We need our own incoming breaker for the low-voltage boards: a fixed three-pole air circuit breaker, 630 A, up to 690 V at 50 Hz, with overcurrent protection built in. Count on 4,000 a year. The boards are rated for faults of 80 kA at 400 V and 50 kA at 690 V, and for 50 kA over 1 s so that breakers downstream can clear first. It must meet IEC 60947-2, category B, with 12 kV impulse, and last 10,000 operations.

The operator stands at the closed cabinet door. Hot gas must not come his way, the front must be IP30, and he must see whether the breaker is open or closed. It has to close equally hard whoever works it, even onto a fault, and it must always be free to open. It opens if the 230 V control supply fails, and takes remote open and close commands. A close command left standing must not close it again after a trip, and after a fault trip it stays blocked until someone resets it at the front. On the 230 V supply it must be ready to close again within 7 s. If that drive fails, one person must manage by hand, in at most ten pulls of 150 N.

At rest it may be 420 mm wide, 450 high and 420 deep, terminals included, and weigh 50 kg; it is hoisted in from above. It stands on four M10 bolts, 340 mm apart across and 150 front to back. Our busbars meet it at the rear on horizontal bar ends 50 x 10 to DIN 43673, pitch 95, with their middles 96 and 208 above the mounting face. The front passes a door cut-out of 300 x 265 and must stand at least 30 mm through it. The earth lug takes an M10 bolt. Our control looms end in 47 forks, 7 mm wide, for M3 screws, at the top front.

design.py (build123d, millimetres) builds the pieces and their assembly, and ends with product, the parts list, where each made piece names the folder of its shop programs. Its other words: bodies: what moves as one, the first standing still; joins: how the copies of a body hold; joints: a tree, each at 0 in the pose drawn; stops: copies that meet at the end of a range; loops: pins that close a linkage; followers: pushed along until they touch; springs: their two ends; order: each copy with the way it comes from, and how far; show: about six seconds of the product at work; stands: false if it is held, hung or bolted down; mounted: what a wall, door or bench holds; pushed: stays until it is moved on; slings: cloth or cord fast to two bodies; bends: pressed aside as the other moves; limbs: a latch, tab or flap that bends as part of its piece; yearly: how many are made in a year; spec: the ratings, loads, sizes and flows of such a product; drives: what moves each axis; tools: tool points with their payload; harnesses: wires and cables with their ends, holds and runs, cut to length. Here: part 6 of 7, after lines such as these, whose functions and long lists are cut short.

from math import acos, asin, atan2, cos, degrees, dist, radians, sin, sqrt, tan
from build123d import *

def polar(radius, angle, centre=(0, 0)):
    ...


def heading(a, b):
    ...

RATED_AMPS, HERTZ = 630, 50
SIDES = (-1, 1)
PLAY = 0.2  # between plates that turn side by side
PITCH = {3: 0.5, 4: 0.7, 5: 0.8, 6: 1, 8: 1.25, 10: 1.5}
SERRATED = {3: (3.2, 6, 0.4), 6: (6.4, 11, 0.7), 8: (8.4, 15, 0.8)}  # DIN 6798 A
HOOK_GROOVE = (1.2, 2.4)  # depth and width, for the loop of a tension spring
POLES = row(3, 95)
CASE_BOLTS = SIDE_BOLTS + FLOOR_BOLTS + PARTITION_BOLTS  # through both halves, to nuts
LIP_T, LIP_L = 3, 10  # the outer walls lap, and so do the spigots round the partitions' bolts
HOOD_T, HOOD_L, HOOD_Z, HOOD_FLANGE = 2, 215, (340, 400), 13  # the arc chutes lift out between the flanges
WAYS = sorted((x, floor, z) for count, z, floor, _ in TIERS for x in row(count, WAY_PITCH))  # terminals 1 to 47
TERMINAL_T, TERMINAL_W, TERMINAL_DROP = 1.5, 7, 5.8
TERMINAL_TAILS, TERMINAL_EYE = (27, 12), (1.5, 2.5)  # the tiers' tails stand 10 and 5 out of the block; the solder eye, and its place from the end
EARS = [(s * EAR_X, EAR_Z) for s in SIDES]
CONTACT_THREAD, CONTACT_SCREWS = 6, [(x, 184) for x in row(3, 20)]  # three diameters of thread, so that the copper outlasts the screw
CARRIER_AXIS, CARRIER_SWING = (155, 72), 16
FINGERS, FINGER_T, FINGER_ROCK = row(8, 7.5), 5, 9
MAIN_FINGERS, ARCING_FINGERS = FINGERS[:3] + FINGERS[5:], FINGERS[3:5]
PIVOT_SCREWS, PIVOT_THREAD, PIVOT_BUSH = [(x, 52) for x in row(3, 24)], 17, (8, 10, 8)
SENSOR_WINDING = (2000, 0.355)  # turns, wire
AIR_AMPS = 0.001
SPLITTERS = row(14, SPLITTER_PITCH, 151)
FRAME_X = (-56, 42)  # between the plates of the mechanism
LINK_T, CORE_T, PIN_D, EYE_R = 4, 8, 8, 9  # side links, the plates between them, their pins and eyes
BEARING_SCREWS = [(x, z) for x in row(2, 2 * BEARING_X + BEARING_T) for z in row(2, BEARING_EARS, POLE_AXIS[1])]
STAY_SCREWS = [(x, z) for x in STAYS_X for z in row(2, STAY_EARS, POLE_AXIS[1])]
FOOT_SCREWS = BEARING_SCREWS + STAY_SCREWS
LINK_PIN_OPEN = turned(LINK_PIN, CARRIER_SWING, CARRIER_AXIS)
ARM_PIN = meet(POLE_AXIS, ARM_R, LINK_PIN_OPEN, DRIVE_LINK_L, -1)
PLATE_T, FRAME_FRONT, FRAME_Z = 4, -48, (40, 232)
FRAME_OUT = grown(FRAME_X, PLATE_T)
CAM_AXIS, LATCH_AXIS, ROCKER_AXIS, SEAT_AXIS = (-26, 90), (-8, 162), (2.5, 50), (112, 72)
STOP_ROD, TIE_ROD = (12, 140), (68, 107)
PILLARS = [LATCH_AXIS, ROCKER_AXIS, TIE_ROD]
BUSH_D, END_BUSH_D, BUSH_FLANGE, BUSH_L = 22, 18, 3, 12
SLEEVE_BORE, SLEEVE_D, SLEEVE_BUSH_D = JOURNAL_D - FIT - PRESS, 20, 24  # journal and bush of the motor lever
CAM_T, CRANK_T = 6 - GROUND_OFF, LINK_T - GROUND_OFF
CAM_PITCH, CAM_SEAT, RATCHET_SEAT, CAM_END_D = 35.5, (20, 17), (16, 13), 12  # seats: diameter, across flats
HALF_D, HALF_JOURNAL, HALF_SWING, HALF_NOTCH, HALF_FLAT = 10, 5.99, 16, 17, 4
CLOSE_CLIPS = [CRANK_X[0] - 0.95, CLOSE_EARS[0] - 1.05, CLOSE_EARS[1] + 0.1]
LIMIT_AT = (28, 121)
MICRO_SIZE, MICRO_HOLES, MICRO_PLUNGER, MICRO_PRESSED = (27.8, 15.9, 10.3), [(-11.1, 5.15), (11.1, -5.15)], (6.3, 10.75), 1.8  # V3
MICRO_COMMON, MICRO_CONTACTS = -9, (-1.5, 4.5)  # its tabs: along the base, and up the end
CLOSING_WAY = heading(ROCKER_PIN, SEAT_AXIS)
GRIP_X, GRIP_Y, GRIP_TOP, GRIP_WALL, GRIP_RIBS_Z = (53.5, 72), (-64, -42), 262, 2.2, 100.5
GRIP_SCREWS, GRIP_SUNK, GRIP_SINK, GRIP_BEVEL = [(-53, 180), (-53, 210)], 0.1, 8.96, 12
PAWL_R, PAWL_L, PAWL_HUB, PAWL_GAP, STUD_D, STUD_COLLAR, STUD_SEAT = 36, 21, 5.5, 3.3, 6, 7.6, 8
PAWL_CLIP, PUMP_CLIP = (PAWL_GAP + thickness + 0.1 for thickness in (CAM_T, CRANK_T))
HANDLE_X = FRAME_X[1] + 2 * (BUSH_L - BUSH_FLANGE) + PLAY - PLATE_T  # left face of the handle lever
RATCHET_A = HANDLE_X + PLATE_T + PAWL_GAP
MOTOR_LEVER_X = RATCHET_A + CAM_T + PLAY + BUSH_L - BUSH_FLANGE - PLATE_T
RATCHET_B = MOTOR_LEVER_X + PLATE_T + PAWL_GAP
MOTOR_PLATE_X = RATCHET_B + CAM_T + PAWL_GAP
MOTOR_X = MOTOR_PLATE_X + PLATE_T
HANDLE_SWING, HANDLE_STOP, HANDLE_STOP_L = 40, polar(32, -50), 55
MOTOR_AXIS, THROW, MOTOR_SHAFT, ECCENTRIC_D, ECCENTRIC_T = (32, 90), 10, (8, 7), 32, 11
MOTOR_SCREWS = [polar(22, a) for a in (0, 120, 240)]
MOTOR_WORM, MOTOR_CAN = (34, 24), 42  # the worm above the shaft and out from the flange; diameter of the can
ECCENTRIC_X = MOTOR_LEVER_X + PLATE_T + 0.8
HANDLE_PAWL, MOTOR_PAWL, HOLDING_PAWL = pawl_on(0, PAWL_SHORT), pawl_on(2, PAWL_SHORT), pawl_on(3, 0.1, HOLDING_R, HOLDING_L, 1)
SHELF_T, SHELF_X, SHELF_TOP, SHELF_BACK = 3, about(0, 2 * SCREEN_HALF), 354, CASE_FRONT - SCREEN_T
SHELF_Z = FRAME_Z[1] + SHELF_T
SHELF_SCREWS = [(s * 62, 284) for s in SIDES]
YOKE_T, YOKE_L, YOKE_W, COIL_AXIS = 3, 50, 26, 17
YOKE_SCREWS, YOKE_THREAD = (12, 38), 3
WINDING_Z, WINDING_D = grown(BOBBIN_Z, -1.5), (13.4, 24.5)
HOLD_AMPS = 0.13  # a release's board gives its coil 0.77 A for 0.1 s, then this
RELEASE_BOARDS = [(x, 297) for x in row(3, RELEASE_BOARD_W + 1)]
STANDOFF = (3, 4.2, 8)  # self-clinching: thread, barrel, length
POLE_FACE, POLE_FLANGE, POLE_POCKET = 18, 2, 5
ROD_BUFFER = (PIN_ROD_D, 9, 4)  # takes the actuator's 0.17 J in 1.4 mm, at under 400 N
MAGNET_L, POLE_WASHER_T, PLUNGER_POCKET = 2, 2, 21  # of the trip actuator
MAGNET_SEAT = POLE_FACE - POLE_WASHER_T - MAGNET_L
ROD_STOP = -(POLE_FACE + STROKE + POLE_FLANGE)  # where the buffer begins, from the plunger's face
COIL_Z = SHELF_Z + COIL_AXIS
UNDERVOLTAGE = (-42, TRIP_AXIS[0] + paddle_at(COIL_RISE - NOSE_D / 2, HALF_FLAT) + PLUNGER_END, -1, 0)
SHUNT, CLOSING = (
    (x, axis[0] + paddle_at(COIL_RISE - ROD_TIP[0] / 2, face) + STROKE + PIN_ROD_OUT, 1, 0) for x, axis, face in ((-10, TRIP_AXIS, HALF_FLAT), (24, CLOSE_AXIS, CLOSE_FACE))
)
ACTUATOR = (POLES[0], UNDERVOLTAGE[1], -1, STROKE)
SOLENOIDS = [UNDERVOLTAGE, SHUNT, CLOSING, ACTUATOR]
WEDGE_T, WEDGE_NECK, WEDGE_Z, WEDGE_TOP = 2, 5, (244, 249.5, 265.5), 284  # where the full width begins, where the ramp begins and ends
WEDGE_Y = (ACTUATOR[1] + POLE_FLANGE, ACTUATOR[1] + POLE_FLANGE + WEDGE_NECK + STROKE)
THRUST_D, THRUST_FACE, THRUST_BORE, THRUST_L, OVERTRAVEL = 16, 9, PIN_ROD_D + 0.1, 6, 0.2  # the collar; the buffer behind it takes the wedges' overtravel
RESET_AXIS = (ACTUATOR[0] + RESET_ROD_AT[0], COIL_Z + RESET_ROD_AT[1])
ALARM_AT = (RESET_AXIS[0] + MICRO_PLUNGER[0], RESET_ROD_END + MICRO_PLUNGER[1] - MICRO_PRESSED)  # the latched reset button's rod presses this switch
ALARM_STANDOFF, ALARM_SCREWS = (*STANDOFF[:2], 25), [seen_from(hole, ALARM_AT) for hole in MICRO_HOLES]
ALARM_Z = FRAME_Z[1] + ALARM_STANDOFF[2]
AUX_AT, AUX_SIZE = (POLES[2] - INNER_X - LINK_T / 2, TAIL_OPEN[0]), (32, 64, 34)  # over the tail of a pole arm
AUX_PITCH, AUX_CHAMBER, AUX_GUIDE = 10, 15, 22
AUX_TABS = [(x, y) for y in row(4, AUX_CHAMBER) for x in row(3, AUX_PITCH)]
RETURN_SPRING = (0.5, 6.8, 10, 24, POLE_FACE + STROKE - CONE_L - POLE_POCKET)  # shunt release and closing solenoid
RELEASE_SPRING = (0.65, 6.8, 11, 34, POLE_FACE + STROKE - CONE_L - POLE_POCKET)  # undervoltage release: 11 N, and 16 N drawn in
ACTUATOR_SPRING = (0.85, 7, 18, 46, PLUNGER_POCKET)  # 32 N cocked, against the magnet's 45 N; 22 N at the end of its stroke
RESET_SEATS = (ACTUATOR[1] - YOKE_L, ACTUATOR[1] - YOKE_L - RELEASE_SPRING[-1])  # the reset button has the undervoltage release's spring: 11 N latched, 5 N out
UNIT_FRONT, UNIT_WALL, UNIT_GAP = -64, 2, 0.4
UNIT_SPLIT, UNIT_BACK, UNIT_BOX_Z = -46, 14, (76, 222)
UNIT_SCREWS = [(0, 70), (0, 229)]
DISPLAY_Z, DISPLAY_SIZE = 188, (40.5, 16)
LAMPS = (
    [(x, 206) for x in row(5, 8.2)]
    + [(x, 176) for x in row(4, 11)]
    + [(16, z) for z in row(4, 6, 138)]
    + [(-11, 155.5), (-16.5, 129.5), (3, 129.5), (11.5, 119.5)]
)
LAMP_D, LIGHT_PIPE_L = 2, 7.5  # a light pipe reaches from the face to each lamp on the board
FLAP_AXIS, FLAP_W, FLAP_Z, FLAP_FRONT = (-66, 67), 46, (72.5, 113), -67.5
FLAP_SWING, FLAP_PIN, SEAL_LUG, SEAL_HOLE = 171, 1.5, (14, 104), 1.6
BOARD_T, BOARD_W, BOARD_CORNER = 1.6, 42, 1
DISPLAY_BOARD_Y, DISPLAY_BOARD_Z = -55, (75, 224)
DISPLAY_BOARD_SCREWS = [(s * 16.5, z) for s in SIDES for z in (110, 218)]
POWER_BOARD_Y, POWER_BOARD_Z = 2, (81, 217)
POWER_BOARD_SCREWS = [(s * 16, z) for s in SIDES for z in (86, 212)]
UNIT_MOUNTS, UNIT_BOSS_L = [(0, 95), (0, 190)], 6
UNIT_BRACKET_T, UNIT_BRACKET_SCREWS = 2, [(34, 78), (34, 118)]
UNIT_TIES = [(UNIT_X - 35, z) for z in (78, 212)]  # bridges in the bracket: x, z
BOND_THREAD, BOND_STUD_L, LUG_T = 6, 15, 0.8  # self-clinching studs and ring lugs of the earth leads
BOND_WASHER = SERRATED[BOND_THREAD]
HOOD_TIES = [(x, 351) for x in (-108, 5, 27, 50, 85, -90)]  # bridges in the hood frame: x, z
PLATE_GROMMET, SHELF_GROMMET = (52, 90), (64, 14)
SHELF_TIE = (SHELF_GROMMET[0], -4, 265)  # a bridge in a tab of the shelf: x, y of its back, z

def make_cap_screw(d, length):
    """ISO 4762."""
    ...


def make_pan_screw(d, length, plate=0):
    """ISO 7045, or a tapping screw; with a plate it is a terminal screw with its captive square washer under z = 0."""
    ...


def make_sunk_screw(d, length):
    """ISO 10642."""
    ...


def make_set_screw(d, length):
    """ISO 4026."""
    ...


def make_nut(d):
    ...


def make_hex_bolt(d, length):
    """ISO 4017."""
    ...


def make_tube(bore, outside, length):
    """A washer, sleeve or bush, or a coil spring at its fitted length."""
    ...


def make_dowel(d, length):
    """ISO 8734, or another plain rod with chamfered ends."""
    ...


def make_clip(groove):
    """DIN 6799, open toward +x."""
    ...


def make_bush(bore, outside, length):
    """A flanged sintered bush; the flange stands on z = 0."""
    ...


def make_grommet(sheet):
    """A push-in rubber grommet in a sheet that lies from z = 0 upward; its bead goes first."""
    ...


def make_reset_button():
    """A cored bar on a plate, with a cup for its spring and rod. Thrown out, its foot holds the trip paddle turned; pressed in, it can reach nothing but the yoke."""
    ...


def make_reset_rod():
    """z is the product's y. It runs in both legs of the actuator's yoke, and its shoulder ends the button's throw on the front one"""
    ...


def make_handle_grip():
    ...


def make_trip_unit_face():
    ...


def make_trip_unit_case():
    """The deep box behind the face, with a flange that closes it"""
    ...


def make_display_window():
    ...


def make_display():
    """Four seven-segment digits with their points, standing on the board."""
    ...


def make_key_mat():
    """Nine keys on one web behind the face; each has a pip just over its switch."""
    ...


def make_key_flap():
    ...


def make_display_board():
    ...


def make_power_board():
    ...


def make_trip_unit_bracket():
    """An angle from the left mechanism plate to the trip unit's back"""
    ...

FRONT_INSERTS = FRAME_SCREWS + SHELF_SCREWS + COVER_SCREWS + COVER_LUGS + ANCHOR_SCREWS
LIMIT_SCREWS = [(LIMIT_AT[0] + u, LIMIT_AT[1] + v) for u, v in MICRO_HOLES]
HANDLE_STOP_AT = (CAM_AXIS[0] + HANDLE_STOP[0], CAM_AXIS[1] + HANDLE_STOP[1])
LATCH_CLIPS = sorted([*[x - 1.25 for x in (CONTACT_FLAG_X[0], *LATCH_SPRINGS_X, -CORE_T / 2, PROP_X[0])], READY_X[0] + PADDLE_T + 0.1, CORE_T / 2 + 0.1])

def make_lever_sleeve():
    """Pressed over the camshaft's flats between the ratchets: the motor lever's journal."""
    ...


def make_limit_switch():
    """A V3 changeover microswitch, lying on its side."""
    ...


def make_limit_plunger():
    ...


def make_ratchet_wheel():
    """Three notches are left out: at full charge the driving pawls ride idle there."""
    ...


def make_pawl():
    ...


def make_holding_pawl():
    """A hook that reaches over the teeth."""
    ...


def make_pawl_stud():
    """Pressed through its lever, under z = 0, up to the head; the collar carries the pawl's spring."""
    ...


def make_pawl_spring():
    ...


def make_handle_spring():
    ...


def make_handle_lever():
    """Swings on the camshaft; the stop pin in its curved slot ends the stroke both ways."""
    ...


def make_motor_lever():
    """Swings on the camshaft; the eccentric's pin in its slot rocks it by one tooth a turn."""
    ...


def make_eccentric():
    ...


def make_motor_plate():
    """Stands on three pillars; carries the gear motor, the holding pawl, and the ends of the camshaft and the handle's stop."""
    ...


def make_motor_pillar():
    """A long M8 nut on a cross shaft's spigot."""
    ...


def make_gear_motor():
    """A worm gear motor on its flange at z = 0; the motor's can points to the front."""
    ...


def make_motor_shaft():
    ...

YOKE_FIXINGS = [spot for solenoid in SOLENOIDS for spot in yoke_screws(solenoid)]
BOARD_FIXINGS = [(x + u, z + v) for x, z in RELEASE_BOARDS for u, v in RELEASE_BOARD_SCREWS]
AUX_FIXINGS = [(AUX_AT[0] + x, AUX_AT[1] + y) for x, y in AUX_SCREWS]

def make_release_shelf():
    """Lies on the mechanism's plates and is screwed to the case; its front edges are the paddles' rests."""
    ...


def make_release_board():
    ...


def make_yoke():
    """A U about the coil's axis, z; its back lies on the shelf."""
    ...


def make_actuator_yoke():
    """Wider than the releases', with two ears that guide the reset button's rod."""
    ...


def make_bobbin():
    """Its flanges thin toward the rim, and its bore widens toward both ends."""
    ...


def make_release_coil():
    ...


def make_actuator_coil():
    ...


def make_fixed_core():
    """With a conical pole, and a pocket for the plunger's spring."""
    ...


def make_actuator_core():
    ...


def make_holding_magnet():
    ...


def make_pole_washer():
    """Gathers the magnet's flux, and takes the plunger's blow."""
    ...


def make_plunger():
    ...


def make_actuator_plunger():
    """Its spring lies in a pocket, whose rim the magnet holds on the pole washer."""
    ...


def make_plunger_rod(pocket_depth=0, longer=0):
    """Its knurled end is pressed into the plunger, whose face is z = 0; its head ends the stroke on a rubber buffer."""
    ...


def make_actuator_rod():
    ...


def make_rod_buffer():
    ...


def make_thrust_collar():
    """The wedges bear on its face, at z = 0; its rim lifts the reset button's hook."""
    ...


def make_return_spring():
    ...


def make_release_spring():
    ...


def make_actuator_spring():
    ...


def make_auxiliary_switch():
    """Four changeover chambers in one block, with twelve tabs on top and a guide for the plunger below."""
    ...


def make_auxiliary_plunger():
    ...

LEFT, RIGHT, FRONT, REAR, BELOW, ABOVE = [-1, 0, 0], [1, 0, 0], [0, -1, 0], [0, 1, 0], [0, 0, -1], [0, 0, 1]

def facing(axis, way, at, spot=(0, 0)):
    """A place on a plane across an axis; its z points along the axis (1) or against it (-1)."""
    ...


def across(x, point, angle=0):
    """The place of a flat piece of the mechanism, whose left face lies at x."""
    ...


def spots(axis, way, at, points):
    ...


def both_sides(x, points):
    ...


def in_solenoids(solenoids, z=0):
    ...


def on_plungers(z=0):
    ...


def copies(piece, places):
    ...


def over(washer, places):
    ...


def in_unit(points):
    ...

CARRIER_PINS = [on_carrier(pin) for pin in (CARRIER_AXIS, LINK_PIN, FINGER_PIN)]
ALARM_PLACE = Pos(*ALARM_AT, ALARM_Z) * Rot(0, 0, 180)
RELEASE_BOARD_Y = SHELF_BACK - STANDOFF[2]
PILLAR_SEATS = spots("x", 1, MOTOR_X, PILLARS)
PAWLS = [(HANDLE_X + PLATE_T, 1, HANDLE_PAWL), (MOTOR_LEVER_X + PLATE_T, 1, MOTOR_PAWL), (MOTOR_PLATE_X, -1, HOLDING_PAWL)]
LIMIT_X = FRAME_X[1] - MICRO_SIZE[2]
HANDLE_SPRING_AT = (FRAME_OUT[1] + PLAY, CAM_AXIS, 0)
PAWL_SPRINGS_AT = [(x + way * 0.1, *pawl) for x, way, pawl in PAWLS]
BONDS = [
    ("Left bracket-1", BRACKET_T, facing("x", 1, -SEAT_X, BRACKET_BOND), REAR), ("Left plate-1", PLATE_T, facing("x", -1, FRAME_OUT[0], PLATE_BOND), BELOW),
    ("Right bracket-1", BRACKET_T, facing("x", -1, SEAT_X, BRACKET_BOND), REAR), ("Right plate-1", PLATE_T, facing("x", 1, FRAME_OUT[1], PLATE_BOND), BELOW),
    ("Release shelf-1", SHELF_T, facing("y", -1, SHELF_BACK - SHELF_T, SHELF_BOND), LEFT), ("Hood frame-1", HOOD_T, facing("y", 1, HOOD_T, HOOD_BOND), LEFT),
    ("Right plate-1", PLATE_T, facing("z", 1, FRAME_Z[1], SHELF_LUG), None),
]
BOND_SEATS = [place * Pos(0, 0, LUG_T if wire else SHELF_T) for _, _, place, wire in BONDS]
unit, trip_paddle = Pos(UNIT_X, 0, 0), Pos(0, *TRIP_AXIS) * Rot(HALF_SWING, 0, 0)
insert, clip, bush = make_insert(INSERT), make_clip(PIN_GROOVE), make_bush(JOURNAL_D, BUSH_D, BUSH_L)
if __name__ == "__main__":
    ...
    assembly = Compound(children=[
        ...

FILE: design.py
        *copies(make_pan_screw(3, 14), spots("x", -1, LIMIT_X, LIMIT_SCREWS)),  # Limit switch screw

        across(HANDLE_X, CAM_AXIS) * make_handle_lever(),  # Handle lever-1
        across(GRIP_X[0], CAM_AXIS) * make_handle_grip(),  # Handle grip-1
        *copies(make_sunk_screw(4, 16), spots("x", 1, GRIP_X[1] - GRIP_SUNK, GRIP_SCREWS)),  # Grip screw
        across(FRAME_X[1], HANDLE_STOP_AT) * make_dowel(PIN_D, HANDLE_STOP_L),  # Handle stop-1
        across(*HANDLE_SPRING_AT) * make_handle_spring(),  # Handle spring-1
        across(MOTOR_LEVER_X, CAM_AXIS) * make_motor_lever(),  # Motor lever-1
        across(HANDLE_X + PLATE_T, CAM_AXIS) * bush,  # Lever bush-1
        across(RATCHET_A + CAM_T, CAM_AXIS) * make_lever_sleeve(),  # Lever sleeve-1
        across(MOTOR_LEVER_X + PLATE_T, CAM_AXIS) * make_bush(SLEEVE_D, SLEEVE_BUSH_D, BUSH_L),  # Motor lever bush-1
        *copies(make_ratchet_wheel(), [across(x, CAM_AXIS) for x in (RATCHET_A, RATCHET_B)]),  # Ratchet wheel
        *copies(make_pawl(), [across(x + PAWL_GAP, *pawl) for x, _, pawl in PAWLS[:2]]),  # Pawl
        across(MOTOR_PLATE_X - PAWL_GAP - CAM_T, *HOLDING_PAWL) * make_holding_pawl(),  # Holding pawl-1
        *copies(make_pawl_stud(), [facing("x", way, x, pawl[0]) for x, way, pawl in PAWLS]),  # Pawl stud
        *copies(make_clip(5), [facing("x", way, x + way * PAWL_CLIP, pawl[0]) * Rot(0, 0, -90) for x, way, pawl in PAWLS]),  # Pawl clip
        *copies(make_pawl_spring(), [across(*at) for at in PAWL_SPRINGS_AT[:2]]),  # Pawl spring
        across(*PAWL_SPRINGS_AT[2]) * Rot(180, 0, 0) * make_pawl_spring(),  # Holding pawl spring-1
        *copies(make_motor_pillar(), spots("x", 1, FRAME_OUT[1], PILLARS)),  # Motor pillar
        across(MOTOR_PLATE_X, CAM_AXIS) * make_motor_plate(),  # Motor plate-1
        facing("x", -1, MOTOR_PLATE_X, CAM_AXIS) * make_bush(CAM_END_D, END_BUSH_D, 8),  # End bush-1
        *copies(make_tube(*SERRATED[8]), PILLAR_SEATS),  # Pillar lock washer
        *copies(make_cap_screw(8, 16), over(SERRATED[8], PILLAR_SEATS)),  # Pillar screw
        across(MOTOR_X, MOTOR_AXIS) * make_gear_motor(),  # Gear motor-1
        across(MOTOR_X, MOTOR_AXIS) * make_motor_shaft(),  # Gear motor shaft-1
        *copies(make_cap_screw(5, 12), spots("x", -1, MOTOR_PLATE_X, [(MOTOR_AXIS[0] + y, MOTOR_AXIS[1] + z) for y, z in MOTOR_SCREWS])),  # Motor screw
        across(ECCENTRIC_X, MOTOR_AXIS) * make_eccentric(),  # Eccentric-1
        across(MOTOR_LEVER_X - PLAY, polar(THROW, 0, MOTOR_AXIS)) * make_dowel(STUD_D, 16),  # Eccentric pin-1
        facing("z", -1, MOTOR_AXIS[1] - 15, (ECCENTRIC_X + ECCENTRIC_T / 2, MOTOR_AXIS[0])) * make_set_screw(4, 12),  # Eccentric screw-1

        make_release_shelf(),  # Release shelf-1
        *copies(make_cap_screw(6, 16), spots("y", -1, SHELF_BACK - SHELF_T, SHELF_SCREWS)),  # Shelf screw
        *copies(make_yoke(), in_solenoids(SOLENOIDS[:3])),  # Yoke
        *copies(make_actuator_yoke(), in_solenoids([ACTUATOR])),  # Actuator yoke
        *copies(make_cap_screw(YOKE_THREAD, 6), spots("z", -1, FRAME_Z[1], YOKE_FIXINGS)),  # Yoke screw
        *copies(make_bobbin(), in_solenoids(SOLENOIDS)),  # Bobbin
        *copies(make_release_coil(), in_solenoids(SOLENOIDS[:3], WINDING_Z[0])),  # Release coil
        *copies(make_actuator_coil(), in_solenoids([ACTUATOR], WINDING_Z[0])),  # Actuator coil
        *copies(make_fixed_core(), in_solenoids(SOLENOIDS[:3])),  # Fixed core
        *copies(make_actuator_core(), in_solenoids([ACTUATOR])),  # Actuator core
        *copies(make_holding_magnet(), in_solenoids([ACTUATOR], MAGNET_SEAT)),  # Holding magnet
        *copies(make_pole_washer(), in_solenoids([ACTUATOR], MAGNET_SEAT + MAGNET_L)),  # Pole washer
        *copies(make_plunger(), on_plungers()[:3]),  # Plunger
        on_plungers()[3] * make_actuator_plunger(),  # Actuator plunger-1
        *copies(make_plunger_rod(), on_plungers()[:3]),  # Plunger rod
        on_plungers()[3] * make_actuator_rod(),  # Actuator rod-1
        *copies(make_rod_buffer(), on_plungers(ROD_STOP - ROD_BUFFER[2])[:3] + on_plungers(ROD_STOP - WEDGE_NECK - THRUST_L - ROD_BUFFER[2])[3:]),  # Rod buffer
        facing("y", 1, WEDGE_Y[1], (ACTUATOR[0], COIL_Z)) * make_thrust_collar(),  # Thrust collar-1
        *copies(make_release_spring(), in_solenoids([UNDERVOLTAGE], POLE_POCKET)),  # Release spring
        *copies(make_return_spring(), in_solenoids([SHUNT, CLOSING], POLE_POCKET)),  # Return spring
        *copies(make_actuator_spring(), in_solenoids([ACTUATOR], POLE_FACE)),  # Actuator spring
        make_reset_button(),  # Reset button-1
        facing("y", 1, 0, RESET_AXIS) * make_reset_rod(),  # Reset rod-1
        facing("y", -1, RESET_SEATS[0], RESET_AXIS) * make_release_spring(),  # Reset spring-1
        *copies(make_tube(*ALARM_STANDOFF), spots("z", 1, FRAME_Z[1], ALARM_SCREWS)),  # Alarm standoff
        ALARM_PLACE * make_limit_switch(),  # Alarm switch-1
        ALARM_PLACE * Pos(0, -MICRO_PRESSED) * make_limit_plunger(),  # Alarm switch plunger-1
        *copies(make_pan_screw(3, 14), spots("z", 1, ALARM_Z + MICRO_SIZE[2], ALARM_SCREWS)),  # Alarm switch screw
        *copies(make_tube(*STANDOFF), spots("y", -1, SHELF_BACK, BOARD_FIXINGS)),  # Board standoff
        *copies(make_release_board(), spots("y", -1, RELEASE_BOARD_Y, RELEASE_BOARDS)),  # Release board
        *copies(make_pan_screw(3, 6), spots("y", -1, RELEASE_BOARD_Y - BOARD_T, BOARD_FIXINGS)),  # Release board screw
        Pos(*AUX_AT, SHELF_Z) * make_auxiliary_switch(),  # Auxiliary switch-1
        Pos(*AUX_AT, SHELF_Z) * make_auxiliary_plunger(),  # Auxiliary switch plunger-1

        *copies(make_cap_screw(4, 10), spots("z", -1, FRAME_Z[1], AUX_FIXINGS)),  # Auxiliary screw

        make_trip_unit_bracket(),  # Trip unit bracket-1
        *copies(make_hex_bolt(5, 6), spots("x", -1, FRAME_OUT[0] - UNIT_BRACKET_T, UNIT_BRACKET_SCREWS)),  # Unit bracket screw
        unit * make_trip_unit_case(),  # Trip unit case-1
        *copies(make_pan_screw(3.5, 9.5), spots("y", 1, UNIT_BACK + UNIT_BRACKET_T, in_unit(UNIT_MOUNTS))),  # Unit mounting screw
        unit * make_trip_unit_face(),  # Trip unit face-1
        *copies(make_pan_screw(2.9, 9.5), spots("y", 1, UNIT_SPLIT + UNIT_WALL, in_unit(UNIT_SCREWS))),  # Unit face screw
        unit * facing("y", -1, UNIT_FRONT + 1, (0, DISPLAY_Z)) * make_display_window(),  # Display window-1
        unit * facing("y", -1, DISPLAY_BOARD_Y, (0, DISPLAY_Z)) * make_display(),  # Display-1
        *copies(make_dowel(LAMP_D, LIGHT_PIPE_L), spots("y", 1, UNIT_FRONT, in_unit(LAMPS))),  # Light pipe
        unit * make_key_mat(),  # Key mat-1
        unit * facing("y", -1, DISPLAY_BOARD_Y + BOARD_T, (0, sum(DISPLAY_BOARD_Z) / 2)) * make_display_board(),  # Display board-1
        unit * facing("y", -1, POWER_BOARD_Y + BOARD_T, (0, sum(POWER_BOARD_Z) / 2)) * make_power_board(),  # Power board-1
        *copies(make_pan_screw(2.9, 8), spots("y", 1, DISPLAY_BOARD_Y + BOARD_T, in_unit(DISPLAY_BOARD_SCREWS)) + spots("y", -1, POWER_BOARD_Y, in_unit(POWER_BOARD_SCREWS))),  # Board screw
        unit * make_key_flap(),  # Key flap-1
        *copies(make_dowel(FLAP_PIN, 6), [unit * place for place in both_sides(FLAP_W / 2 - 6, [FLAP_AXIS])]),  # Flap pin

        across(FRAME_X[1], PLATE_GROMMET) * make_grommet(PLATE_T),  # Plate grommet-1
        Pos(*SHELF_GROMMET, FRAME_Z[1]) * make_grommet(SHELF_T),  # Shelf grommet-1
        *copies(make_dowel(BOND_THREAD, BOND_STUD_L), [place * Pos(0, 0, -thickness) for _, thickness, place, _ in BONDS]),  # Bonding stud
        *copies(make_tube(*BOND_WASHER), BOND_SEATS),  # Bonding lock washer
        *copies(make_nut(BOND_THREAD), over(BOND_WASHER, BOND_SEATS)),  # Bonding nut
    ])


# ---------------------------------------------------------------- Product
PHASES = (1, 2, 3)
RELEASES = ["undervoltage release", "shunt release", "closing solenoid", "trip actuator"]
COILS = ["Release coil-1", "Release coil-2", "Release coil-3", "Actuator coil-1"]
PLUNGERS = ["Plunger-1", "Plunger-2", "Plunger-3", "Actuator plunger-1"]
PLUNGER_RODS = ["Plunger rod-1", "Plunger rod-2", "Plunger rod-3", "Actuator rod-1"]
PLUNGER_SPRINGS = [("Release spring-1", RELEASE_SPRING, POLE_POCKET), ("Return spring-1", RETURN_SPRING, POLE_POCKET), ("Return spring-2", RETURN_SPRING, POLE_POCKET),
                   ("Actuator spring-1", ACTUATOR_SPRING, POLE_FACE)]  # copy, sizes, its fixed seat
FINGER_SETS = {"Main": len(MAIN_FINGERS), "Arcing": len(ARCING_FINGERS)}
PAWL_NAMES = [("handle pawl", "handle"), ("motor pawl", "motor lever"), ("holding pawl", "frame")]
YOKES = ["Yoke-1", "Yoke-2", "Yoke-3", "Actuator yoke-1"]
TERMINALS = [f"{('Terminal', 'Upper terminal')[k % 2]}-{k // 2 + 1}" for k in range(len(WAYS))]  # ways 1 to 47


def some(piece, count, lot=1):
    """The names of a piece's first, second ... lot of so many copies."""
    return [f"{piece}-{(lot - 1) * count + k + 1}" for k in range(count)]


def nth(number, *pieces):
    return [f"{piece}-{number}" for piece in pieces]


def made(material, finish, *names, **more):
    return {name: {"folder": name.lower().replace(" ", "_").replace("-", "_"), "material": material, "finish": finish, **more} for name in names}


def bought(what, *names, **more):
    return {name: {"bought": what, **more} for name in names}


def thread(male, d, start, end, spot=(0, 0)):
    return {"male": male, "d": d, "pitch": PITCH[d], "from": [*spot, start], "to": [*spot, end]}


def hinge(name, on, point, x=0, **more):
    return {"name": name, "type": "hinge", "on": on, "moves": name, "at": [x, *point], "axis": RIGHT, **more}


def slide(name, on, at, axis, **more):
    return {"name": name, "type": "slide", "on": on, "moves": name, "at": list(at), "axis": axis, **more}


def loop(first, second, point, x=0, **more):
    return {"between": [first, second], "at": [x, *point], "axis": RIGHT, **more}


def stop(joint, at, *between):
    return {"joint": joint, "at": at, "between": list(between)}


def follower(joint, toward, *between):
    return {"joint": joint, "between": list(between), "toward": toward}


def spring(copy, first, start, second, end):
    return {"copy": copy, "from": [first, list(start)], "to": [second, list(end)]}


def torsion(copy, sizes, place, first, second, way=1, hand=1):
    (wire, _, length, *ends), (x, axis, angle) = sizes, place
    tips = [(x + way * z, *polar(dist(end, (0, 0)), hand * heading((0, 0), end) + angle, axis)) for end, z in zip(ends, (wire / 2, length - wire / 2))]
    return spring(copy, first, tips[0], second, tips[1])


def toward(angle):
    return [0, *polar(1, angle)]


def put(way, travel, *names):
    return {"put": list(names), "from": way, "travel": travel}


def bring(name, *moves):
    """A way in of several straight moves (way, travel), from the copy's place outward."""
    return {"put": [name], "path": [[travel * share for share in way] for way, travel in moves]}


def group(name, first, *steps):
    return {"group": name, "steps": [{"put": [first]}, *steps]}


def stud_way(place):
    return [round(share) for share in place.z_axis.direction]


def stud_steps(copy):
    """A piece's earth studs are pressed in from behind."""
    return [put([-share for share in stud_way(place)], 12, f"Bonding stud-{n}") for n, (piece, _, place, _) in enumerate(BONDS, 1) if piece == copy]


def pole_steps(n):
    pins, clips = some("Carrier pin", len(CARRIER_PINS), n), some("Carrier clip", len(CARRIER_PINS), n)
    return [
        group(f"arc runner {n}", f"Arc runner-{n}", put(FRONT, 20, f"Fixed arcing contact-{n}")),
        group(f"upper conductor {n}", f"Upper bar-{n}", put(BELOW, 20, f"Contact block-{n}"), put(FRONT, 20, f"Fixed contact-{n}"),
              put(ABOVE, 20, f"@arc runner {n}"), put(ABOVE, 90, *some("Runner screw", 2, n))),
        put(FRONT, 160, f"@upper conductor {n}"),
        put(REAR, 50, *some("Contact washer", len(CONTACT_SCREWS), n)),
        put(REAR, 70, *some("Contact screw", len(CONTACT_SCREWS), n)),
        group(f"measuring coil {n}", f"Coil former-{n}", {"put": [f"Measuring coil-{n}"], "in_place": "wound"}),
        group(f"sensor {n}", f"Sensor core-{n}", {"put": [f"Sensor winding-{n}"], "in_place": "wound"}, put(REAR, 40, f"Sensor case-{n}"),
              put(FRONT, 20, f"@measuring coil {n}"), {"put": [f"Sensor potting-{n}"], "in_place": "poured"}),
        group(f"pivot {n}", f"Pivot bracket-{n}", *[put(way, 20, bush) for way, bush in zip((LEFT, RIGHT), some("Pivot bush", 2, n))]),
        # The braids are welded to the bare bar first, where the electrodes reach both sides
        group(f"lower conductor {n}", f"Lower bar-{n}", put(ABOVE, 20, *[f"{kind} braid-{n}" for kind in FINGER_SETS]),
              *[step for kind, count in FINGER_SETS.items() for step in (put(ABOVE, 100, *some(f"{kind} finger", count, n)), put(REAR, 20, *some(f"{kind} contact tip", count, n)))]),
        group(f"pole {n}", f"Carrier-{n}", put(toward(CARRIER_SWING), 40, *some("Contact spring", 16, n)), put(toward(CARRIER_SWING), 20, f"Spring shield-{n}"),
              put(toward(CARRIER_SWING), 60, f"@lower conductor {n}"), put(toward(CARRIER_SWING), 30, *some("Finger spacer", len(FINGERS) - 1, n)), put(toward(CARRIER_SWING + 180), 40, f"Drive link-{n}"),
              put(BELOW, 30, f"@pivot {n}"), put(BELOW, 70, *some("Bar screw", 2, n)), put(LEFT, 20, f"Carrier leg-{2 * n - 1}"), put(RIGHT, 20, f"Carrier leg-{2 * n}"),
              put(LEFT, 90, *pins), put(FRONT, 12, *clips), put(REAR, 140, f"@sensor {n}")),
        put(FRONT, 170, f"@pole {n}"),
        *[put(REAR, 70, *some(name, len(PIVOT_SCREWS), n)) for name in ("Pivot washer", "Pivot screw")],
    ]


def chute_steps(n):
    return [
        group(f"arc chute {n}", f"Chute housing-{n}", put(ABOVE, 110, f"Front runner-{n}"), put(ABOVE, 100, *some("Splitter plate", len(SPLITTERS), n)),
              put(ABOVE, 30, f"Chute baffle-{n}"), put(ABOVE, 30, f"Chute lid-{n}")),
        put(ABOVE, 120, f"@arc chute {n}"),
        put(ABOVE, 30, *some("Chute washer", 2, n)),
        put(ABOVE, 30, *some("Chute screw", 2, n)),
    ]


def solenoid_steps(n, core, inside=(), on_rod=(), last=()):
    """The rod goes in through the core, and is pressed into the plunger to a gauge of the stroke."""
    (pole_end, far_end), coil_spring = ([0, s * SOLENOIDS[n - 1][2], 0] for s in SIDES), PLUNGER_SPRINGS[n - 1][0]
    return [
        group(f"coil {n}", f"Bobbin-{n}", {"put": [COILS[n - 1]], "in_place": "wound"}),
        group(f"rod {n}", PLUNGER_RODS[n - 1], *[put(far_end, 80, name) for name in (f"Rod buffer-{n}", *on_rod)]),
        group(f"solenoid {n}", YOKES[n - 1], put(ABOVE, 40, f"@coil {n}"), put(pole_end, 30, core), *[put(far_end, 60, name) for name in (*inside, coil_spring, PLUNGERS[n - 1])],
              put(pole_end, 80, f"@rod {n}"), *last),
        put(ABOVE, 70, f"@solenoid {n}"),
        put(BELOW, 20, *some("Yoke screw", 2, n)),
    ]


MECHANISM_STEPS = [
    *[group(f"roller {n}", f"Roller-{n}", put(RIGHT, 20, f"Roller bearing-{n}")) for n in (1, 2, 3)],
    group("camshaft", "Camshaft-1", *[put(RIGHT, 150, name) for name in ("Charging cam-1", "Cam spacer-1", "Drive cam-1", "Cam spacer-2", "Stop disc-1")],
          put(FRONT, 40, "@roller 3"), bring("Stop pin-1", (LEFT, 18), (FRONT, 40)), put(FRONT, 30, "Stop pin clip-1")),
    group("spring seat", "Spring seat-1", put(toward(CLOSING_WAY), 20, *some("Seat pin", 2))),
    # The shoulder screw is run in while a press holds the springs
    group("spring unit", "Spring fork-1", *[put(toward(CLOSING_WAY), 110, name) for name in (
              "Guide washer-1", "Inner closing spring-1", "Closing spring-1", "@spring seat", "Guide screw-1")],
          put(toward(CLOSING_WAY + 180), 30, "@roller 1"), put(LEFT, 40, "Rocker plate-1"), put(RIGHT, 40, "Rocker plate-2"), put(LEFT, 40, "Long pin-1"), put(BELOW, 60, "Long pin clip-1")),
    group("linkage", "Trip latch-1", put(LEFT, 20, "Curved link-1"), put(RIGHT, 20, "Curved link-2"), put(LEFT, 30, "Short pin-4"), put(FRONT, 30, "Short pin clip-4"),
          put(BELOW, 30, "@roller 2"), put(LEFT, 20, "Main link-1"), put(RIGHT, 20, "Main link-2"), put(LEFT, 40, "Long pin-2"), put(BELOW, 30, "Long pin clip-2"),
          put(LEFT, 20, "Latch spring-1")),
    group("close paddle", "Close paddle-1", *[put(LEFT, 20, name) for name in nth(1, "Pawl rivet", "Anti-pumping spring", "Anti-pumping pawl")], put(BELOW, 20, "Anti-pumping clip-1")),
    group("close shaft", "Close shaft-1", put(LEFT, 110, "@close paddle"), put(LEFT, 50, "Close crank-1"), put(REAR, 30, *some("Close shaft clip", len(CLOSE_CLIPS))),
          put(LEFT, 50, "Close shaft spring-1"), put(RIGHT, 30, "Close paddle spring-1")),
    group("close latch", "Close latch-1", put(LEFT, 20, "Catch pin-1"), put(LEFT, 20, "Rebound catch-1")),
    group("contact flag", "Contact flag-1", put(FRONT, 20, "Position label-1")),
    group("latch shaft", "Latch shaft-1", put(LEFT, 90, "@linkage", "Ready lever-1"), put(LEFT, 80, "@contact flag"), put(RIGHT, 60, "Latch spring-2"),
          put(RIGHT, 60, "@close latch"), put(RIGHT, 60, "Charge flag-1"), put(RIGHT, 40, "Flag spring-1"), put(ABOVE, 70, *some("Shaft clip", len(LATCH_CLIPS))),
          put(toward(215), 100, "@camshaft"), put(toward(130), 80, "@close shaft")),
    group("trip shaft", "Trip shaft-1", *[put(toward(180 + HALF_SWING), 20, *some(piece, count)) for piece, count in (
          ("Trip paddle", 1), ("Paddle lock washer", 2), ("Paddle screw", 2), ("Latch setting screw", 1), ("Latch setting nut", 1))], put(LEFT, 70, "Trip shaft spring-1")),
    *[group(f"camshaft bearing {n}", f"Bearing housing-{n}", put(way, 20, f"Camshaft bearing-{n}")) for n, way in ((1, RIGHT), (2, LEFT))],
    group("right side", "Right plate-1", put(RIGHT, 20, "Slot guard-1"), *stud_steps("Right plate-1"), put(LEFT, 20, "@camshaft bearing 2"), put(LEFT, 20, *some("Needle bearing", 2, 2)),
          put(RIGHT, 20, "Handle stop-1", "Plate grommet-1"), put(LEFT, 20, "Limit switch-1", "Limit switch plunger-1"), put(LEFT, 30, *some("Limit switch screw", 2))),
    *[
        group(lever.lower(), f"{lever}-1", put(LEFT, 20, f"Pawl stud-{n}"), *[put(RIGHT, 20, name) for name in (bush, *nth(n, "Pawl spring", "Pawl"))], put(ABOVE, 10, f"Pawl clip-{n}"))
        for n, lever, bush in ((1, "Handle lever", "Lever bush-1"), (2, "Motor lever", "Motor lever bush-1"))
    ],
    group("motor drive", "Motor plate-1", put(LEFT, 20, "End bush-1"), put(RIGHT, 20, "Pawl stud-3"), put(LEFT, 20, "Holding pawl spring-1"), put(LEFT, 20, "Holding pawl-1"),
          put(ABOVE, 20, "Pawl clip-3"), put(RIGHT, 40, "Gear motor-1", "Gear motor shaft-1"), put(LEFT, 30, *some("Motor screw", 3)), put(LEFT, 30, "Eccentric-1"),
          put(LEFT, 30, "Eccentric pin-1"), put(BELOW, 50, "Eccentric screw-1")),
    group("mechanism", "Left plate-1", *stud_steps("Left plate-1"), put(RIGHT, 20, "@camshaft bearing 1"), put(RIGHT, 20, *some("Needle bearing", 2)),
          put(RIGHT, 30, *some("Spacer shaft", 4), "Rocker shaft-1"), put(RIGHT, 90, "Buffer-1"), put(RIGHT, 90, "Catch spacer-1"),
          put(RIGHT, 130, "@spring unit"), put(BELOW, 30, "Shaft clip-8", "Shaft clip-9"), put(RIGHT, 180, "@trip shaft"),
          put(RIGHT, 180, "@latch shaft"), put(RIGHT, 40, "Catch spring-1"), put(RIGHT, 90, "@right side"),
          *[step for name in ("Shaft lock washer", "Shaft nut") for step in (put(LEFT, 30, *some(name, 6)), put(RIGHT, 60, *some(name, 3, 3)))], put(RIGHT, 70, *some("Motor pillar", 3)),
          *[put(RIGHT, 70, name) for name in ("Handle spring-1", "@handle lever", "Ratchet wheel-1", "Lever sleeve-1", "@motor lever", "Ratchet wheel-2", "@motor drive")],
          *[put(RIGHT, 70, *some(name, 3)) for name in ("Pillar lock washer", "Pillar screw")], put(FRONT, 60, "Handle grip-1"), put(RIGHT, 90, *some("Grip screw", 2))),
]

# The inserts stand on the mould's pins
FRONT_INSERT_STEPS, REAR_INSERT_STEPS = (
    [put(LEFT, 20, *some("Side insert", 3, n)), put(RIGHT, 20, *some("Side insert", 3, n + 2)), put(ABOVE, 20, *some("Top insert", 3, n))] for n in (1, 2))
FRONT_INSERT_STEPS += [put(FRONT, 20, *some("Face insert", len(FRONT_INSERTS)), *some("Shaft insert", len(FOOT_SCREWS)))]
ORDER = [
    {"put": ["Rear case-1"]},
    *REAR_INSERT_STEPS,
    *[step for n in PHASES for step in pole_steps(n)],
    group("front case", "Front case-1", *FRONT_INSERT_STEPS, *[put(REAR, 80, *some(name, 3)) for name in ("Carrier pad", "Link shutter", "Shutter guide")]),
    bring("@front case", (FRONT, LIP_L + 1), (toward(heading(LINK_PIN_OPEN, ARM_PIN)), 110)),  # threaded over the drive links
    put(FRONT, 30, *some("Case washer", len(CASE_BOLTS))),
    put(FRONT, 160, *some("Case bolt", len(CASE_BOLTS))),
    put(REAR, 30, *some("Case washer", len(CASE_BOLTS), 2)),
    put(REAR, 30, *some("Case nut", len(CASE_BOLTS))),
    group("left bracket", "Left bracket-1", *stud_steps("Left bracket-1"), put(RIGHT, 50, "Earth bolt-1"),
          *[put(LEFT, 50, name) for name in ("Earth washer-1", "Earth lock washer-1", "Earth washer-2", "Earth nut-1", "Earth washer-3", "Earth washer-4", "Earth nut-2")]),
    put(LEFT, 30, "@left bracket"),
    put(LEFT, 50, *some("Bracket screw", 4)),
    group("right bracket", "Right bracket-1", *stud_steps("Right bracket-1")),
    put(RIGHT, 30, "@right bracket"),
    put(RIGHT, 50, *some("Bracket screw", 4, 2)),
    *[group(f"bearing {n}", f"Bearing block-{n}", put(way, 20, f"Pole bush-{n}")) for n, way in ((1, RIGHT), (2, LEFT))],
    group("pole shaft", "Pole shaft-1", *[put(RIGHT, 260, name) for name in (
              *some("Pole arm", 2), "Shaft stay-1", *some("Pole arm", 2, 2), "Catch sector-1", "Shaft stay-2", *some("Pole arm", 2, 3))],
          put(ABOVE, 30, *some("Cocking wedge", 2)), put(RIGHT, 45, "Tail pin-1"), put(LEFT, 45, "Tail pin-2"), bring("Flag pin-1", (LEFT, 22), (FRONT, 30)),
          put(FRONT, 30, *some("Tail pin clip", 3)), put(LEFT, 30, "@bearing 1"), put(RIGHT, 30, "@bearing 2")),
    put(FRONT, 100, "@pole shaft"),
    put(FRONT, 100, *some("Bearing screw", len(BEARING_SCREWS)), *some("Stay screw", len(STAY_SCREWS))),
    *[bring(pin, (LEFT, 22), (FRONT, 90)) for pin in some("Short pin", 3)],
    put(FRONT, 90, *some("Short pin clip", 3)),
    *MECHANISM_STEPS,
    put(FRONT, 160, "@mechanism"),
    put(FRONT, 150, *some("Plate screw", 2)),
    *[bring(screw, (FRONT, 50), (ABOVE, 220)) for screw in some("Plate screw", 2, 2)],
    bring("Long pin-3", (RIGHT, 70), (toward(135), 30), (ABOVE, 200)),
    put(BELOW, 130, "Long pin clip-3"),
    *[step for n, side in ((1, LEFT), (2, RIGHT)) for step in (
        group(f"opening spring {n}", f"Opening spring-{n}", {"put": [f"Spring anchor-{n}"], "along": f"Opening spring-{n}"}),
        bring(f"@opening spring {n}", (BELOW, HOOK_GROOVE[0] + 0.3), (side, 7), (ABOVE, 25), (FRONT, 160)))],
    put(FRONT, 160, *some("Anchor screw", 2), *some("Cover post", 2)),
    group("display board", "Display board-1", put(FRONT, 20, "Display-1")),
    group("trip unit face", "Trip unit face-1", put(FRONT, 20, "Display window-1", *some("Light pipe", len(LAMPS))), put(REAR, 30, "Key mat-1"), put(REAR, 30, "@display board"),
          put(REAR, 30, *some("Board screw", 4)), put(FRONT, 20, "Key flap-1"), put(LEFT, 20, "Flap pin-1"), put(RIGHT, 20, "Flap pin-2")),
    group("trip unit", "Trip unit case-1", put(FRONT, 70, "Power board-1"), put(FRONT, 70, *some("Board screw", 4, 2)), put(FRONT, 20, "@trip unit face"),
          put(REAR, 80, *some("Unit face screw", 2)), put(REAR, 20, "Trip unit bracket-1"), put(REAR, 50, *some("Unit mounting screw", 2))),
    bring("@trip unit", (LEFT, 12), (FRONT, 150)),
    *[bring(screw, (LEFT, 12), (ABOVE, 5)) for screw in some("Unit bracket screw", 2)],
    group("release shelf", "Release shelf-1", *stud_steps("Release shelf-1"), put(REAR, 20, *some("Board standoff", len(BOARD_FIXINGS))), put(ABOVE, 20, "Shelf grommet-1"),
          put(BELOW, 20, *some("Alarm standoff", 2)),
          *[step for n in (1, 2, 3) for step in solenoid_steps(n, f"Fixed core-{n}")], group("reset button", "Reset button-1", put(REAR, 30, "Reset spring-1")),
          *solenoid_steps(4, "Actuator core-1", nth(1, "Holding magnet", "Pole washer"), ["Thrust collar-1"], [put(ABOVE, 30, "@reset button"), put(REAR, 100, "Reset rod-1")]),
          *[bring(board, (FRONT, 10), (ABOVE, 80)) for board in some("Release board", len(RELEASE_BOARDS))], put(FRONT, 110, *some("Release board screw", len(BOARD_FIXINGS))),
          put(ABOVE, 130, "Auxiliary switch-1", "Auxiliary switch plunger-1"), put(BELOW, 70, *some("Auxiliary screw", 2))),
    put(ABOVE, 180, "@release shelf"),
    put(ABOVE, 100, "Arc screen-1"),
    put(FRONT, 170, *some("Shelf screw", 2)),
    {"group": "alarm switch", "steps": [{"put": nth(1, "Alarm switch", "Alarm switch plunger")}]},
    bring("@alarm switch", (ABOVE, 20), (FRONT, 15), (ABOVE, 100)),
    put(ABOVE, 100, *some("Alarm switch screw", 2)),
    *[step for n in PHASES for step in chute_steps(n)],
    group("hood frame", "Hood frame-1", *stud_steps("Hood frame-1"), put(BELOW, 100, "Hood plate nut-1", "Hood plate nut-3"), put(REAR, 220, *some("Block nut", len(EARS)))),
    put(ABOVE, 60, "@hood frame"),
    put(LEFT, 50, *some("Hood screw", 2)),
    put(RIGHT, 50, *some("Hood screw", 2, 2)),
    *[put(stud_way(place), 20, copy) for n, (_, _, place, _) in enumerate(BONDS, 1) for copy in nth(n, "Bonding lock washer", "Bonding nut")],
    group("terminal block", "Terminal block-1", put(FRONT, 40, *TERMINALS), put(FRONT, 40, *some("Terminal screw", len(WAYS)))),
    put(FRONT, 90, "@terminal block"),
    put(FRONT, 80, *some("Block washer", 2)),
    put(FRONT, 90, *some("Block screw", 2)),
    *[step for n, outside, inside in ((1, LEFT, RIGHT), (2, RIGHT, LEFT)) for step in (
        group(f"cleat {n}", f"Hood cleat-{n}", put(BELOW, 30, f"Hood plate nut-{2 * n}"), put(inside, 40, *some("Cleat nut", 2, n))),
        put(ABOVE, 30, f"@cleat {n}"), put(outside, 20, *some("Cleat screw", 2, n)))],
    put(ABOVE, 20, "Hood plate-1"),
    put(ABOVE, 20, *some("Hood plate screw", 4)),
    *[group(f"{name.lower()} button", f"{name} button-1", put(REAR, 20, f"{name} rod-1")) for name in ("Open", "Close")],
    group("front cover", "Front cover-1", put(FRONT, 70, "Rating label-1", "Wiring label-1"), put(REAR, 150, "Flag window-1"), put(FRONT, 30, *some("Button spring", 2)),
          put(FRONT, 60, "@open button"), put(FRONT, 80, "@close button"), put(RIGHT, 10, *some("Button clip", 2))),
    put(FRONT, 170, "@front cover"),
    put(FRONT, 100, *some("Cover spring washer", 2)),
    put(FRONT, 100, *some("Cover screw", 2)),
    put(FRONT, 170, *some("Lug washer", 2)),
    put(FRONT, 170, *some("Lug screw", 2)),
]

# ---------------------------------------------------------------- Wiring
# Control supply: 230 V AC from the cabinet to the terminal block, fused there at 6 A.
#   1-2 the trip unit's power board, 25-26 its input for an outside sensor;
#   3-5 the alarm switch, which changes over on a fault trip until the reset button is pressed; 6-24 are for options that this trip unit doesn't have;
#   27-28 undervoltage release, 29-30 shunt release, 31-32 closing solenoid, each through its own board, which lets go under 55% of the voltage;
#   34 feeds the limit switch's common, which runs the gear motor (return on 35) or signals "charged" on 33;
#   36-47 the auxiliary switch's four changeover contacts.
# The three sensors, each a current transformer and a Rogowski coil, feed the power board, which pulses the trip actuator with 12 V.
# Above 50 kA, and on closing onto a fault, it trips without delay.
# Earth: the bolt in the left bracket, with 16 mm2 to the mechanism, and from there to the right bracket and, through the shelf, to the hood frame.
SENSOR_AMPS, MOTOR_AMPS, AUX_AMPS = RATED_AMPS / SENSOR_WINDING[0], 0.4, 3
TAIL_SLACK, SENSOR_PLUG = 17, (30, 96, 51)


def wire_end(copy, by, at, out, **more):
    return {"on": copy, "by": by, "at": list(at), "out": out, **more}


def tie(copy, at, way):
    return {"tie": copy, "at": list(at), "along": way}


def terminal_tail(n):
    x, y, z = WAYS[n - 1]
    return (x, y + TERMINAL_TAILS[(n - 1) % 2], z - TERMINAL_DROP)


def terminal_ends(numbers):
    return {f"T{n}": wire_end(TERMINALS[n - 1], "solder", terminal_tail(n), REAR) for n in numbers}


def terminal_runs(numbers, holds, name):
    """Each wire is sleeved from its terminal to the tie, and cut to the nearest 5 mm."""
    return [{"via": [f"T{n}", 5 * round((dist(terminal_tail(n), holds[name]["at"]) + TAIL_SLACK) / 5), name], "cover": "sleeve"} for n in numbers]


def hood_tie(k, bundle):
    x, z = HOOD_TIES[k]
    return tie("Hood frame-1", (x, HOOD_T + bundle / 2 + 0.5, z), BELOW)


def coil_end(k):
    x, y, way, _ = SOLENOIDS[k]
    return wire_end(COILS[k], "lead", (x, y + way * YOKE_L / 2, COIL_Z + WINDING_D[1] / 2), ABOVE, row=REAR, pitch=3)


def auxiliary_loom():
    numbers, holds = range(36, 48), {"hood": hood_tie(4, 10)}
    tabs = [(AUX_AT[0], AUX_AT[1] + y, SHELF_Z + AUX_SIZE[2] + 1) for _, y in AUX_TABS[::3]]
    return {
        "name": "Auxiliary loom", "after": "Block screw-1", "holds": holds,
        "ends": {**terminal_ends(numbers), **{f"S{k}": wire_end("Auxiliary switch-1", "spade 4.8", at, ABOVE, row=RIGHT, pitch=AUX_PITCH) for k, at in enumerate(tabs, 1)}},
        "runs": [*terminal_runs(numbers, holds, "hood"), *[["hood", length, f"S{k}"] for k, length in enumerate((75, 80, 85, 95), 1)]],
        "wires": [[f"AUX{n}", f"T{n}.1", f"S{k // 3 + 1}.{k % 3 + 1}", "0.75 mm2 black", AUX_AMPS] for k, n in enumerate(numbers)],
    }


def release_loom():
    numbers, holds = range(27, 33), {"hood": hood_tie(2, 7), "fork": {"at": [HOOD_TIES[2][0] - 5, 12, 322], "along": BELOW}}
    return {
        "name": "Release loom", "after": "Block screw-1", "holds": holds,
        "ends": {**terminal_ends(numbers), **{name: {"board": f"Release board-{n}", "ref": "J1", "keyed": "by a marker sleeve"} for n, name in enumerate("QFX", 1)}},
        "runs": [*terminal_runs(numbers, holds, "hood"), ["hood", 32, "fork"], ["fork", 95, "Q"], ["fork", 60, "F"], ["fork", 55, "X"]],
        "wires": [[f"{name}_{net}>{net}", f"T{first + 2 * k}.1", f"{name}.{pin}", f"0.75 mm2 {colour}", HOLD_AMPS]
                  for k, name in enumerate("QFX") for first, pin, net, colour in ((27, 1, "L", "red"), (28, 3, "N", "blue"))],
    }


def coil_leads(n, length):
    return {
        "name": f"Coil leads {n}", "after": f"Release board screw-{len(BOARD_FIXINGS)}",
        "ends": {"coil": coil_end(n - 1), "board": {"board": f"Release board-{n}", "ref": "J2", "keyed": "by a marker sleeve"}},
        "runs": [["coil", length, "board"]],
        "wires": [[net, f"coil.{pin}", f"board.{pin}", f"0.5 mm2 {colour}", HOLD_AMPS] for pin, net, colour in ((1, "PLUS", "red"), (2, "DRAIN", "black"))],
    }


def motor_loom():
    """Down through the shelf, along two pillars, and through the right plate to the limit switch."""
    numbers, (y, z), x = range(33, 36), LIMIT_AT, LIMIT_X + MICRO_SIZE[2] / 2
    holds = {"hood": hood_tie(3, 5), "shelf": tie("Release shelf-1", (SHELF_TIE[0], SHELF_TIE[1] + 3.5, SHELF_TIE[2]), BELOW),
             "upper": tie("Motor pillar-1", (63, *polar(10, 60, LATCH_AXIS)), RIGHT),
             "lower": tie("Motor pillar-3", (64, *polar(10, 225, TIE_ROD)), LEFT), "switch": {"at": [FRAME_X[1] - 6, *PLATE_GROMMET], "along": LEFT}}
    return {
        "name": "Motor loom", "after": "Block screw-1", "holds": holds,
        "ends": {**terminal_ends(numbers),
                 "M": wire_end("Gear motor-1", "lead", (MOTOR_X + MOTOR_WORM[1], -25, MOTOR_AXIS[1] + MOTOR_WORM[0] + MOTOR_CAN / 2), ABOVE, row=REAR, pitch=3),
                 "common": wire_end("Limit switch-1", "spade 4.8", (x, y + MICRO_COMMON, z - MICRO_SIZE[1] / 2 - 1), BELOW),
                 **{name: wire_end("Limit switch-1", "spade 4.8", (x, y + MICRO_SIZE[0] / 2 + 1, z + v), REAR) for name, v in zip(("make", "break"), MICRO_CONTACTS)}},
        "runs": [*terminal_runs(numbers, holds, "hood"),
                 {"via": ["hood", 91, "shelf", 111, [*SHELF_GROMMET, SHELF_Z + 6], [*SHELF_GROMMET, SHELF_Z - 15], "upper"], "cover": "sleeve"},
                 ["upper", 90, [MOTOR_X, LATCH_AXIS[0], LATCH_AXIS[1] + 18], "M"],
                 ["upper", 106, [73, 10, 158], [74, 50, 114], "lower", 38, [FRAME_OUT[1] + 4, *PLATE_GROMMET], "switch"],
                 ["switch", 40, "common"], ["switch", 43, [x - 12, 56, 108], "make"], ["switch", 48, [x - 12, 56, 112], "break"]],
        "wires": [["CHARGED", "T33.1", "break.1", "0.75 mm2 black", MOTOR_AMPS], ["MOTOR_N", "T35.1", "M.2", "0.75 mm2 blue", MOTOR_AMPS],
                  ["MOTOR_L", "T34.1", "common.1", "0.75 mm2 red", MOTOR_AMPS], ["MOTOR_RUN", "make.1", "M.1", "0.75 mm2 red", MOTOR_AMPS]],
    }


def trip_unit_loom():
    (x, z), supply, sensor = UNIT_TIES[1], (1, 2), (25, 26)
    holds = {"left": hood_tie(0, 5), "middle": hood_tie(1, 3.5), "fork": {"at": [HOOD_TIES[0][0] - 4, 8, 305], "along": BELOW},
             "bracket": tie("Trip unit bracket-1", (x, UNIT_BACK - 3.5, z), BELOW)}
    return {
        "name": "Trip unit loom", "after": "Block screw-1", "holds": holds,
        "ends": {**terminal_ends(supply + sensor), "actuator": coil_end(3), "mains": {"board": "Power board-1", "ref": "J1"}, "trip": {"board": "Power board-1", "ref": "J3"}},
        "runs": [*terminal_runs(supply, holds, "left"), *terminal_runs(sensor, holds, "middle"), ["left", 48, "fork"],
                 {"via": ["middle", 150, [-12, 8, 316], [-85, 8, 316], "fork"], "cover": "twisted"}, ["fork", 45, "actuator"],
                 ["fork", 100, "bracket"], ["bracket", 42, "mains"], ["bracket", 70, "trip"]],
        "wires": [["L", "T1.1", "mains.1", "0.75 mm2 red", 0.1], ["N", "T2.1", "mains.3", "0.75 mm2 blue", 0.1],
                  ["STORE", "trip.1", "actuator.1", "AWG22 orange", 0.1], ["COIL", "trip.2", "actuator.2", "AWG22 violet", 0.1],
                  ["CT_N1", "T25.1", "trip.3", "AWG22 black", SENSOR_AMPS], ["CT_N2", "T26.1", "trip.4", "AWG22 brown", SENSOR_AMPS]],
    }


def alarm_loom():
    numbers, (x, y), z = (3, 4, 5), ALARM_AT, ALARM_Z + MICRO_SIZE[2] / 2 + 2.4
    holds = {"hood": hood_tie(5, 5), "fork": {"at": [x - 6, y - 2, z + 42], "along": BELOW}}
    tags = {"common": (x - MICRO_COMMON, y + MICRO_SIZE[1] / 2 + 5), **{name: (x - MICRO_SIZE[0] / 2 - 5, y - v) for name, v in zip(("make", "break"), MICRO_CONTACTS)}}
    return {
        "name": "Alarm loom", "after": "Block screw-1", "holds": holds,
        "ends": {**terminal_ends(numbers), **{name: wire_end("Alarm switch-1", "solder", (*tag, z), ABOVE) for name, tag in tags.items()}},
        "runs": [*terminal_runs(numbers, holds, "hood"), {"via": ["hood", 82, "fork"], "cover": "sleeve"}, *[["fork", length, name] for name, length in zip(tags, (50, 46, 46))]],
        "wires": [[f"ALARM{n}", f"T{n}.1", f"{tag}.1", "0.75 mm2 black", AUX_AMPS] for n, tag in zip(numbers, ("break", "common", "make"))],
    }


def sensor_plug(n, out, **more):
    return {"by": "JST SM 4", "at": [POLES[n - 1] + SENSOR_PLUG[0], *SENSOR_PLUG[1:]], "out": out, "row": RIGHT, "keyed": "by the phase's colour", **more}


def sensor_wires(n, start, finish, first_pin=1):
    phase, colour = (("A", "brown"), ("B", "black"), ("C", "grey"))[n - 1]
    leads = [(f"CT_{phase}1", colour, SENSOR_AMPS), (f"CT_{phase}2", "white", SENSOR_AMPS), (f"AIR_{phase}", "yellow", AIR_AMPS), ("MID", "blue", AIR_AMPS)]
    return [[net, f"{start}.{k + 1}", f"{finish}.{first_pin + k}", f"AWG24 PTFE {shade}", amps] for k, (net, shade, amps) in enumerate(leads)]
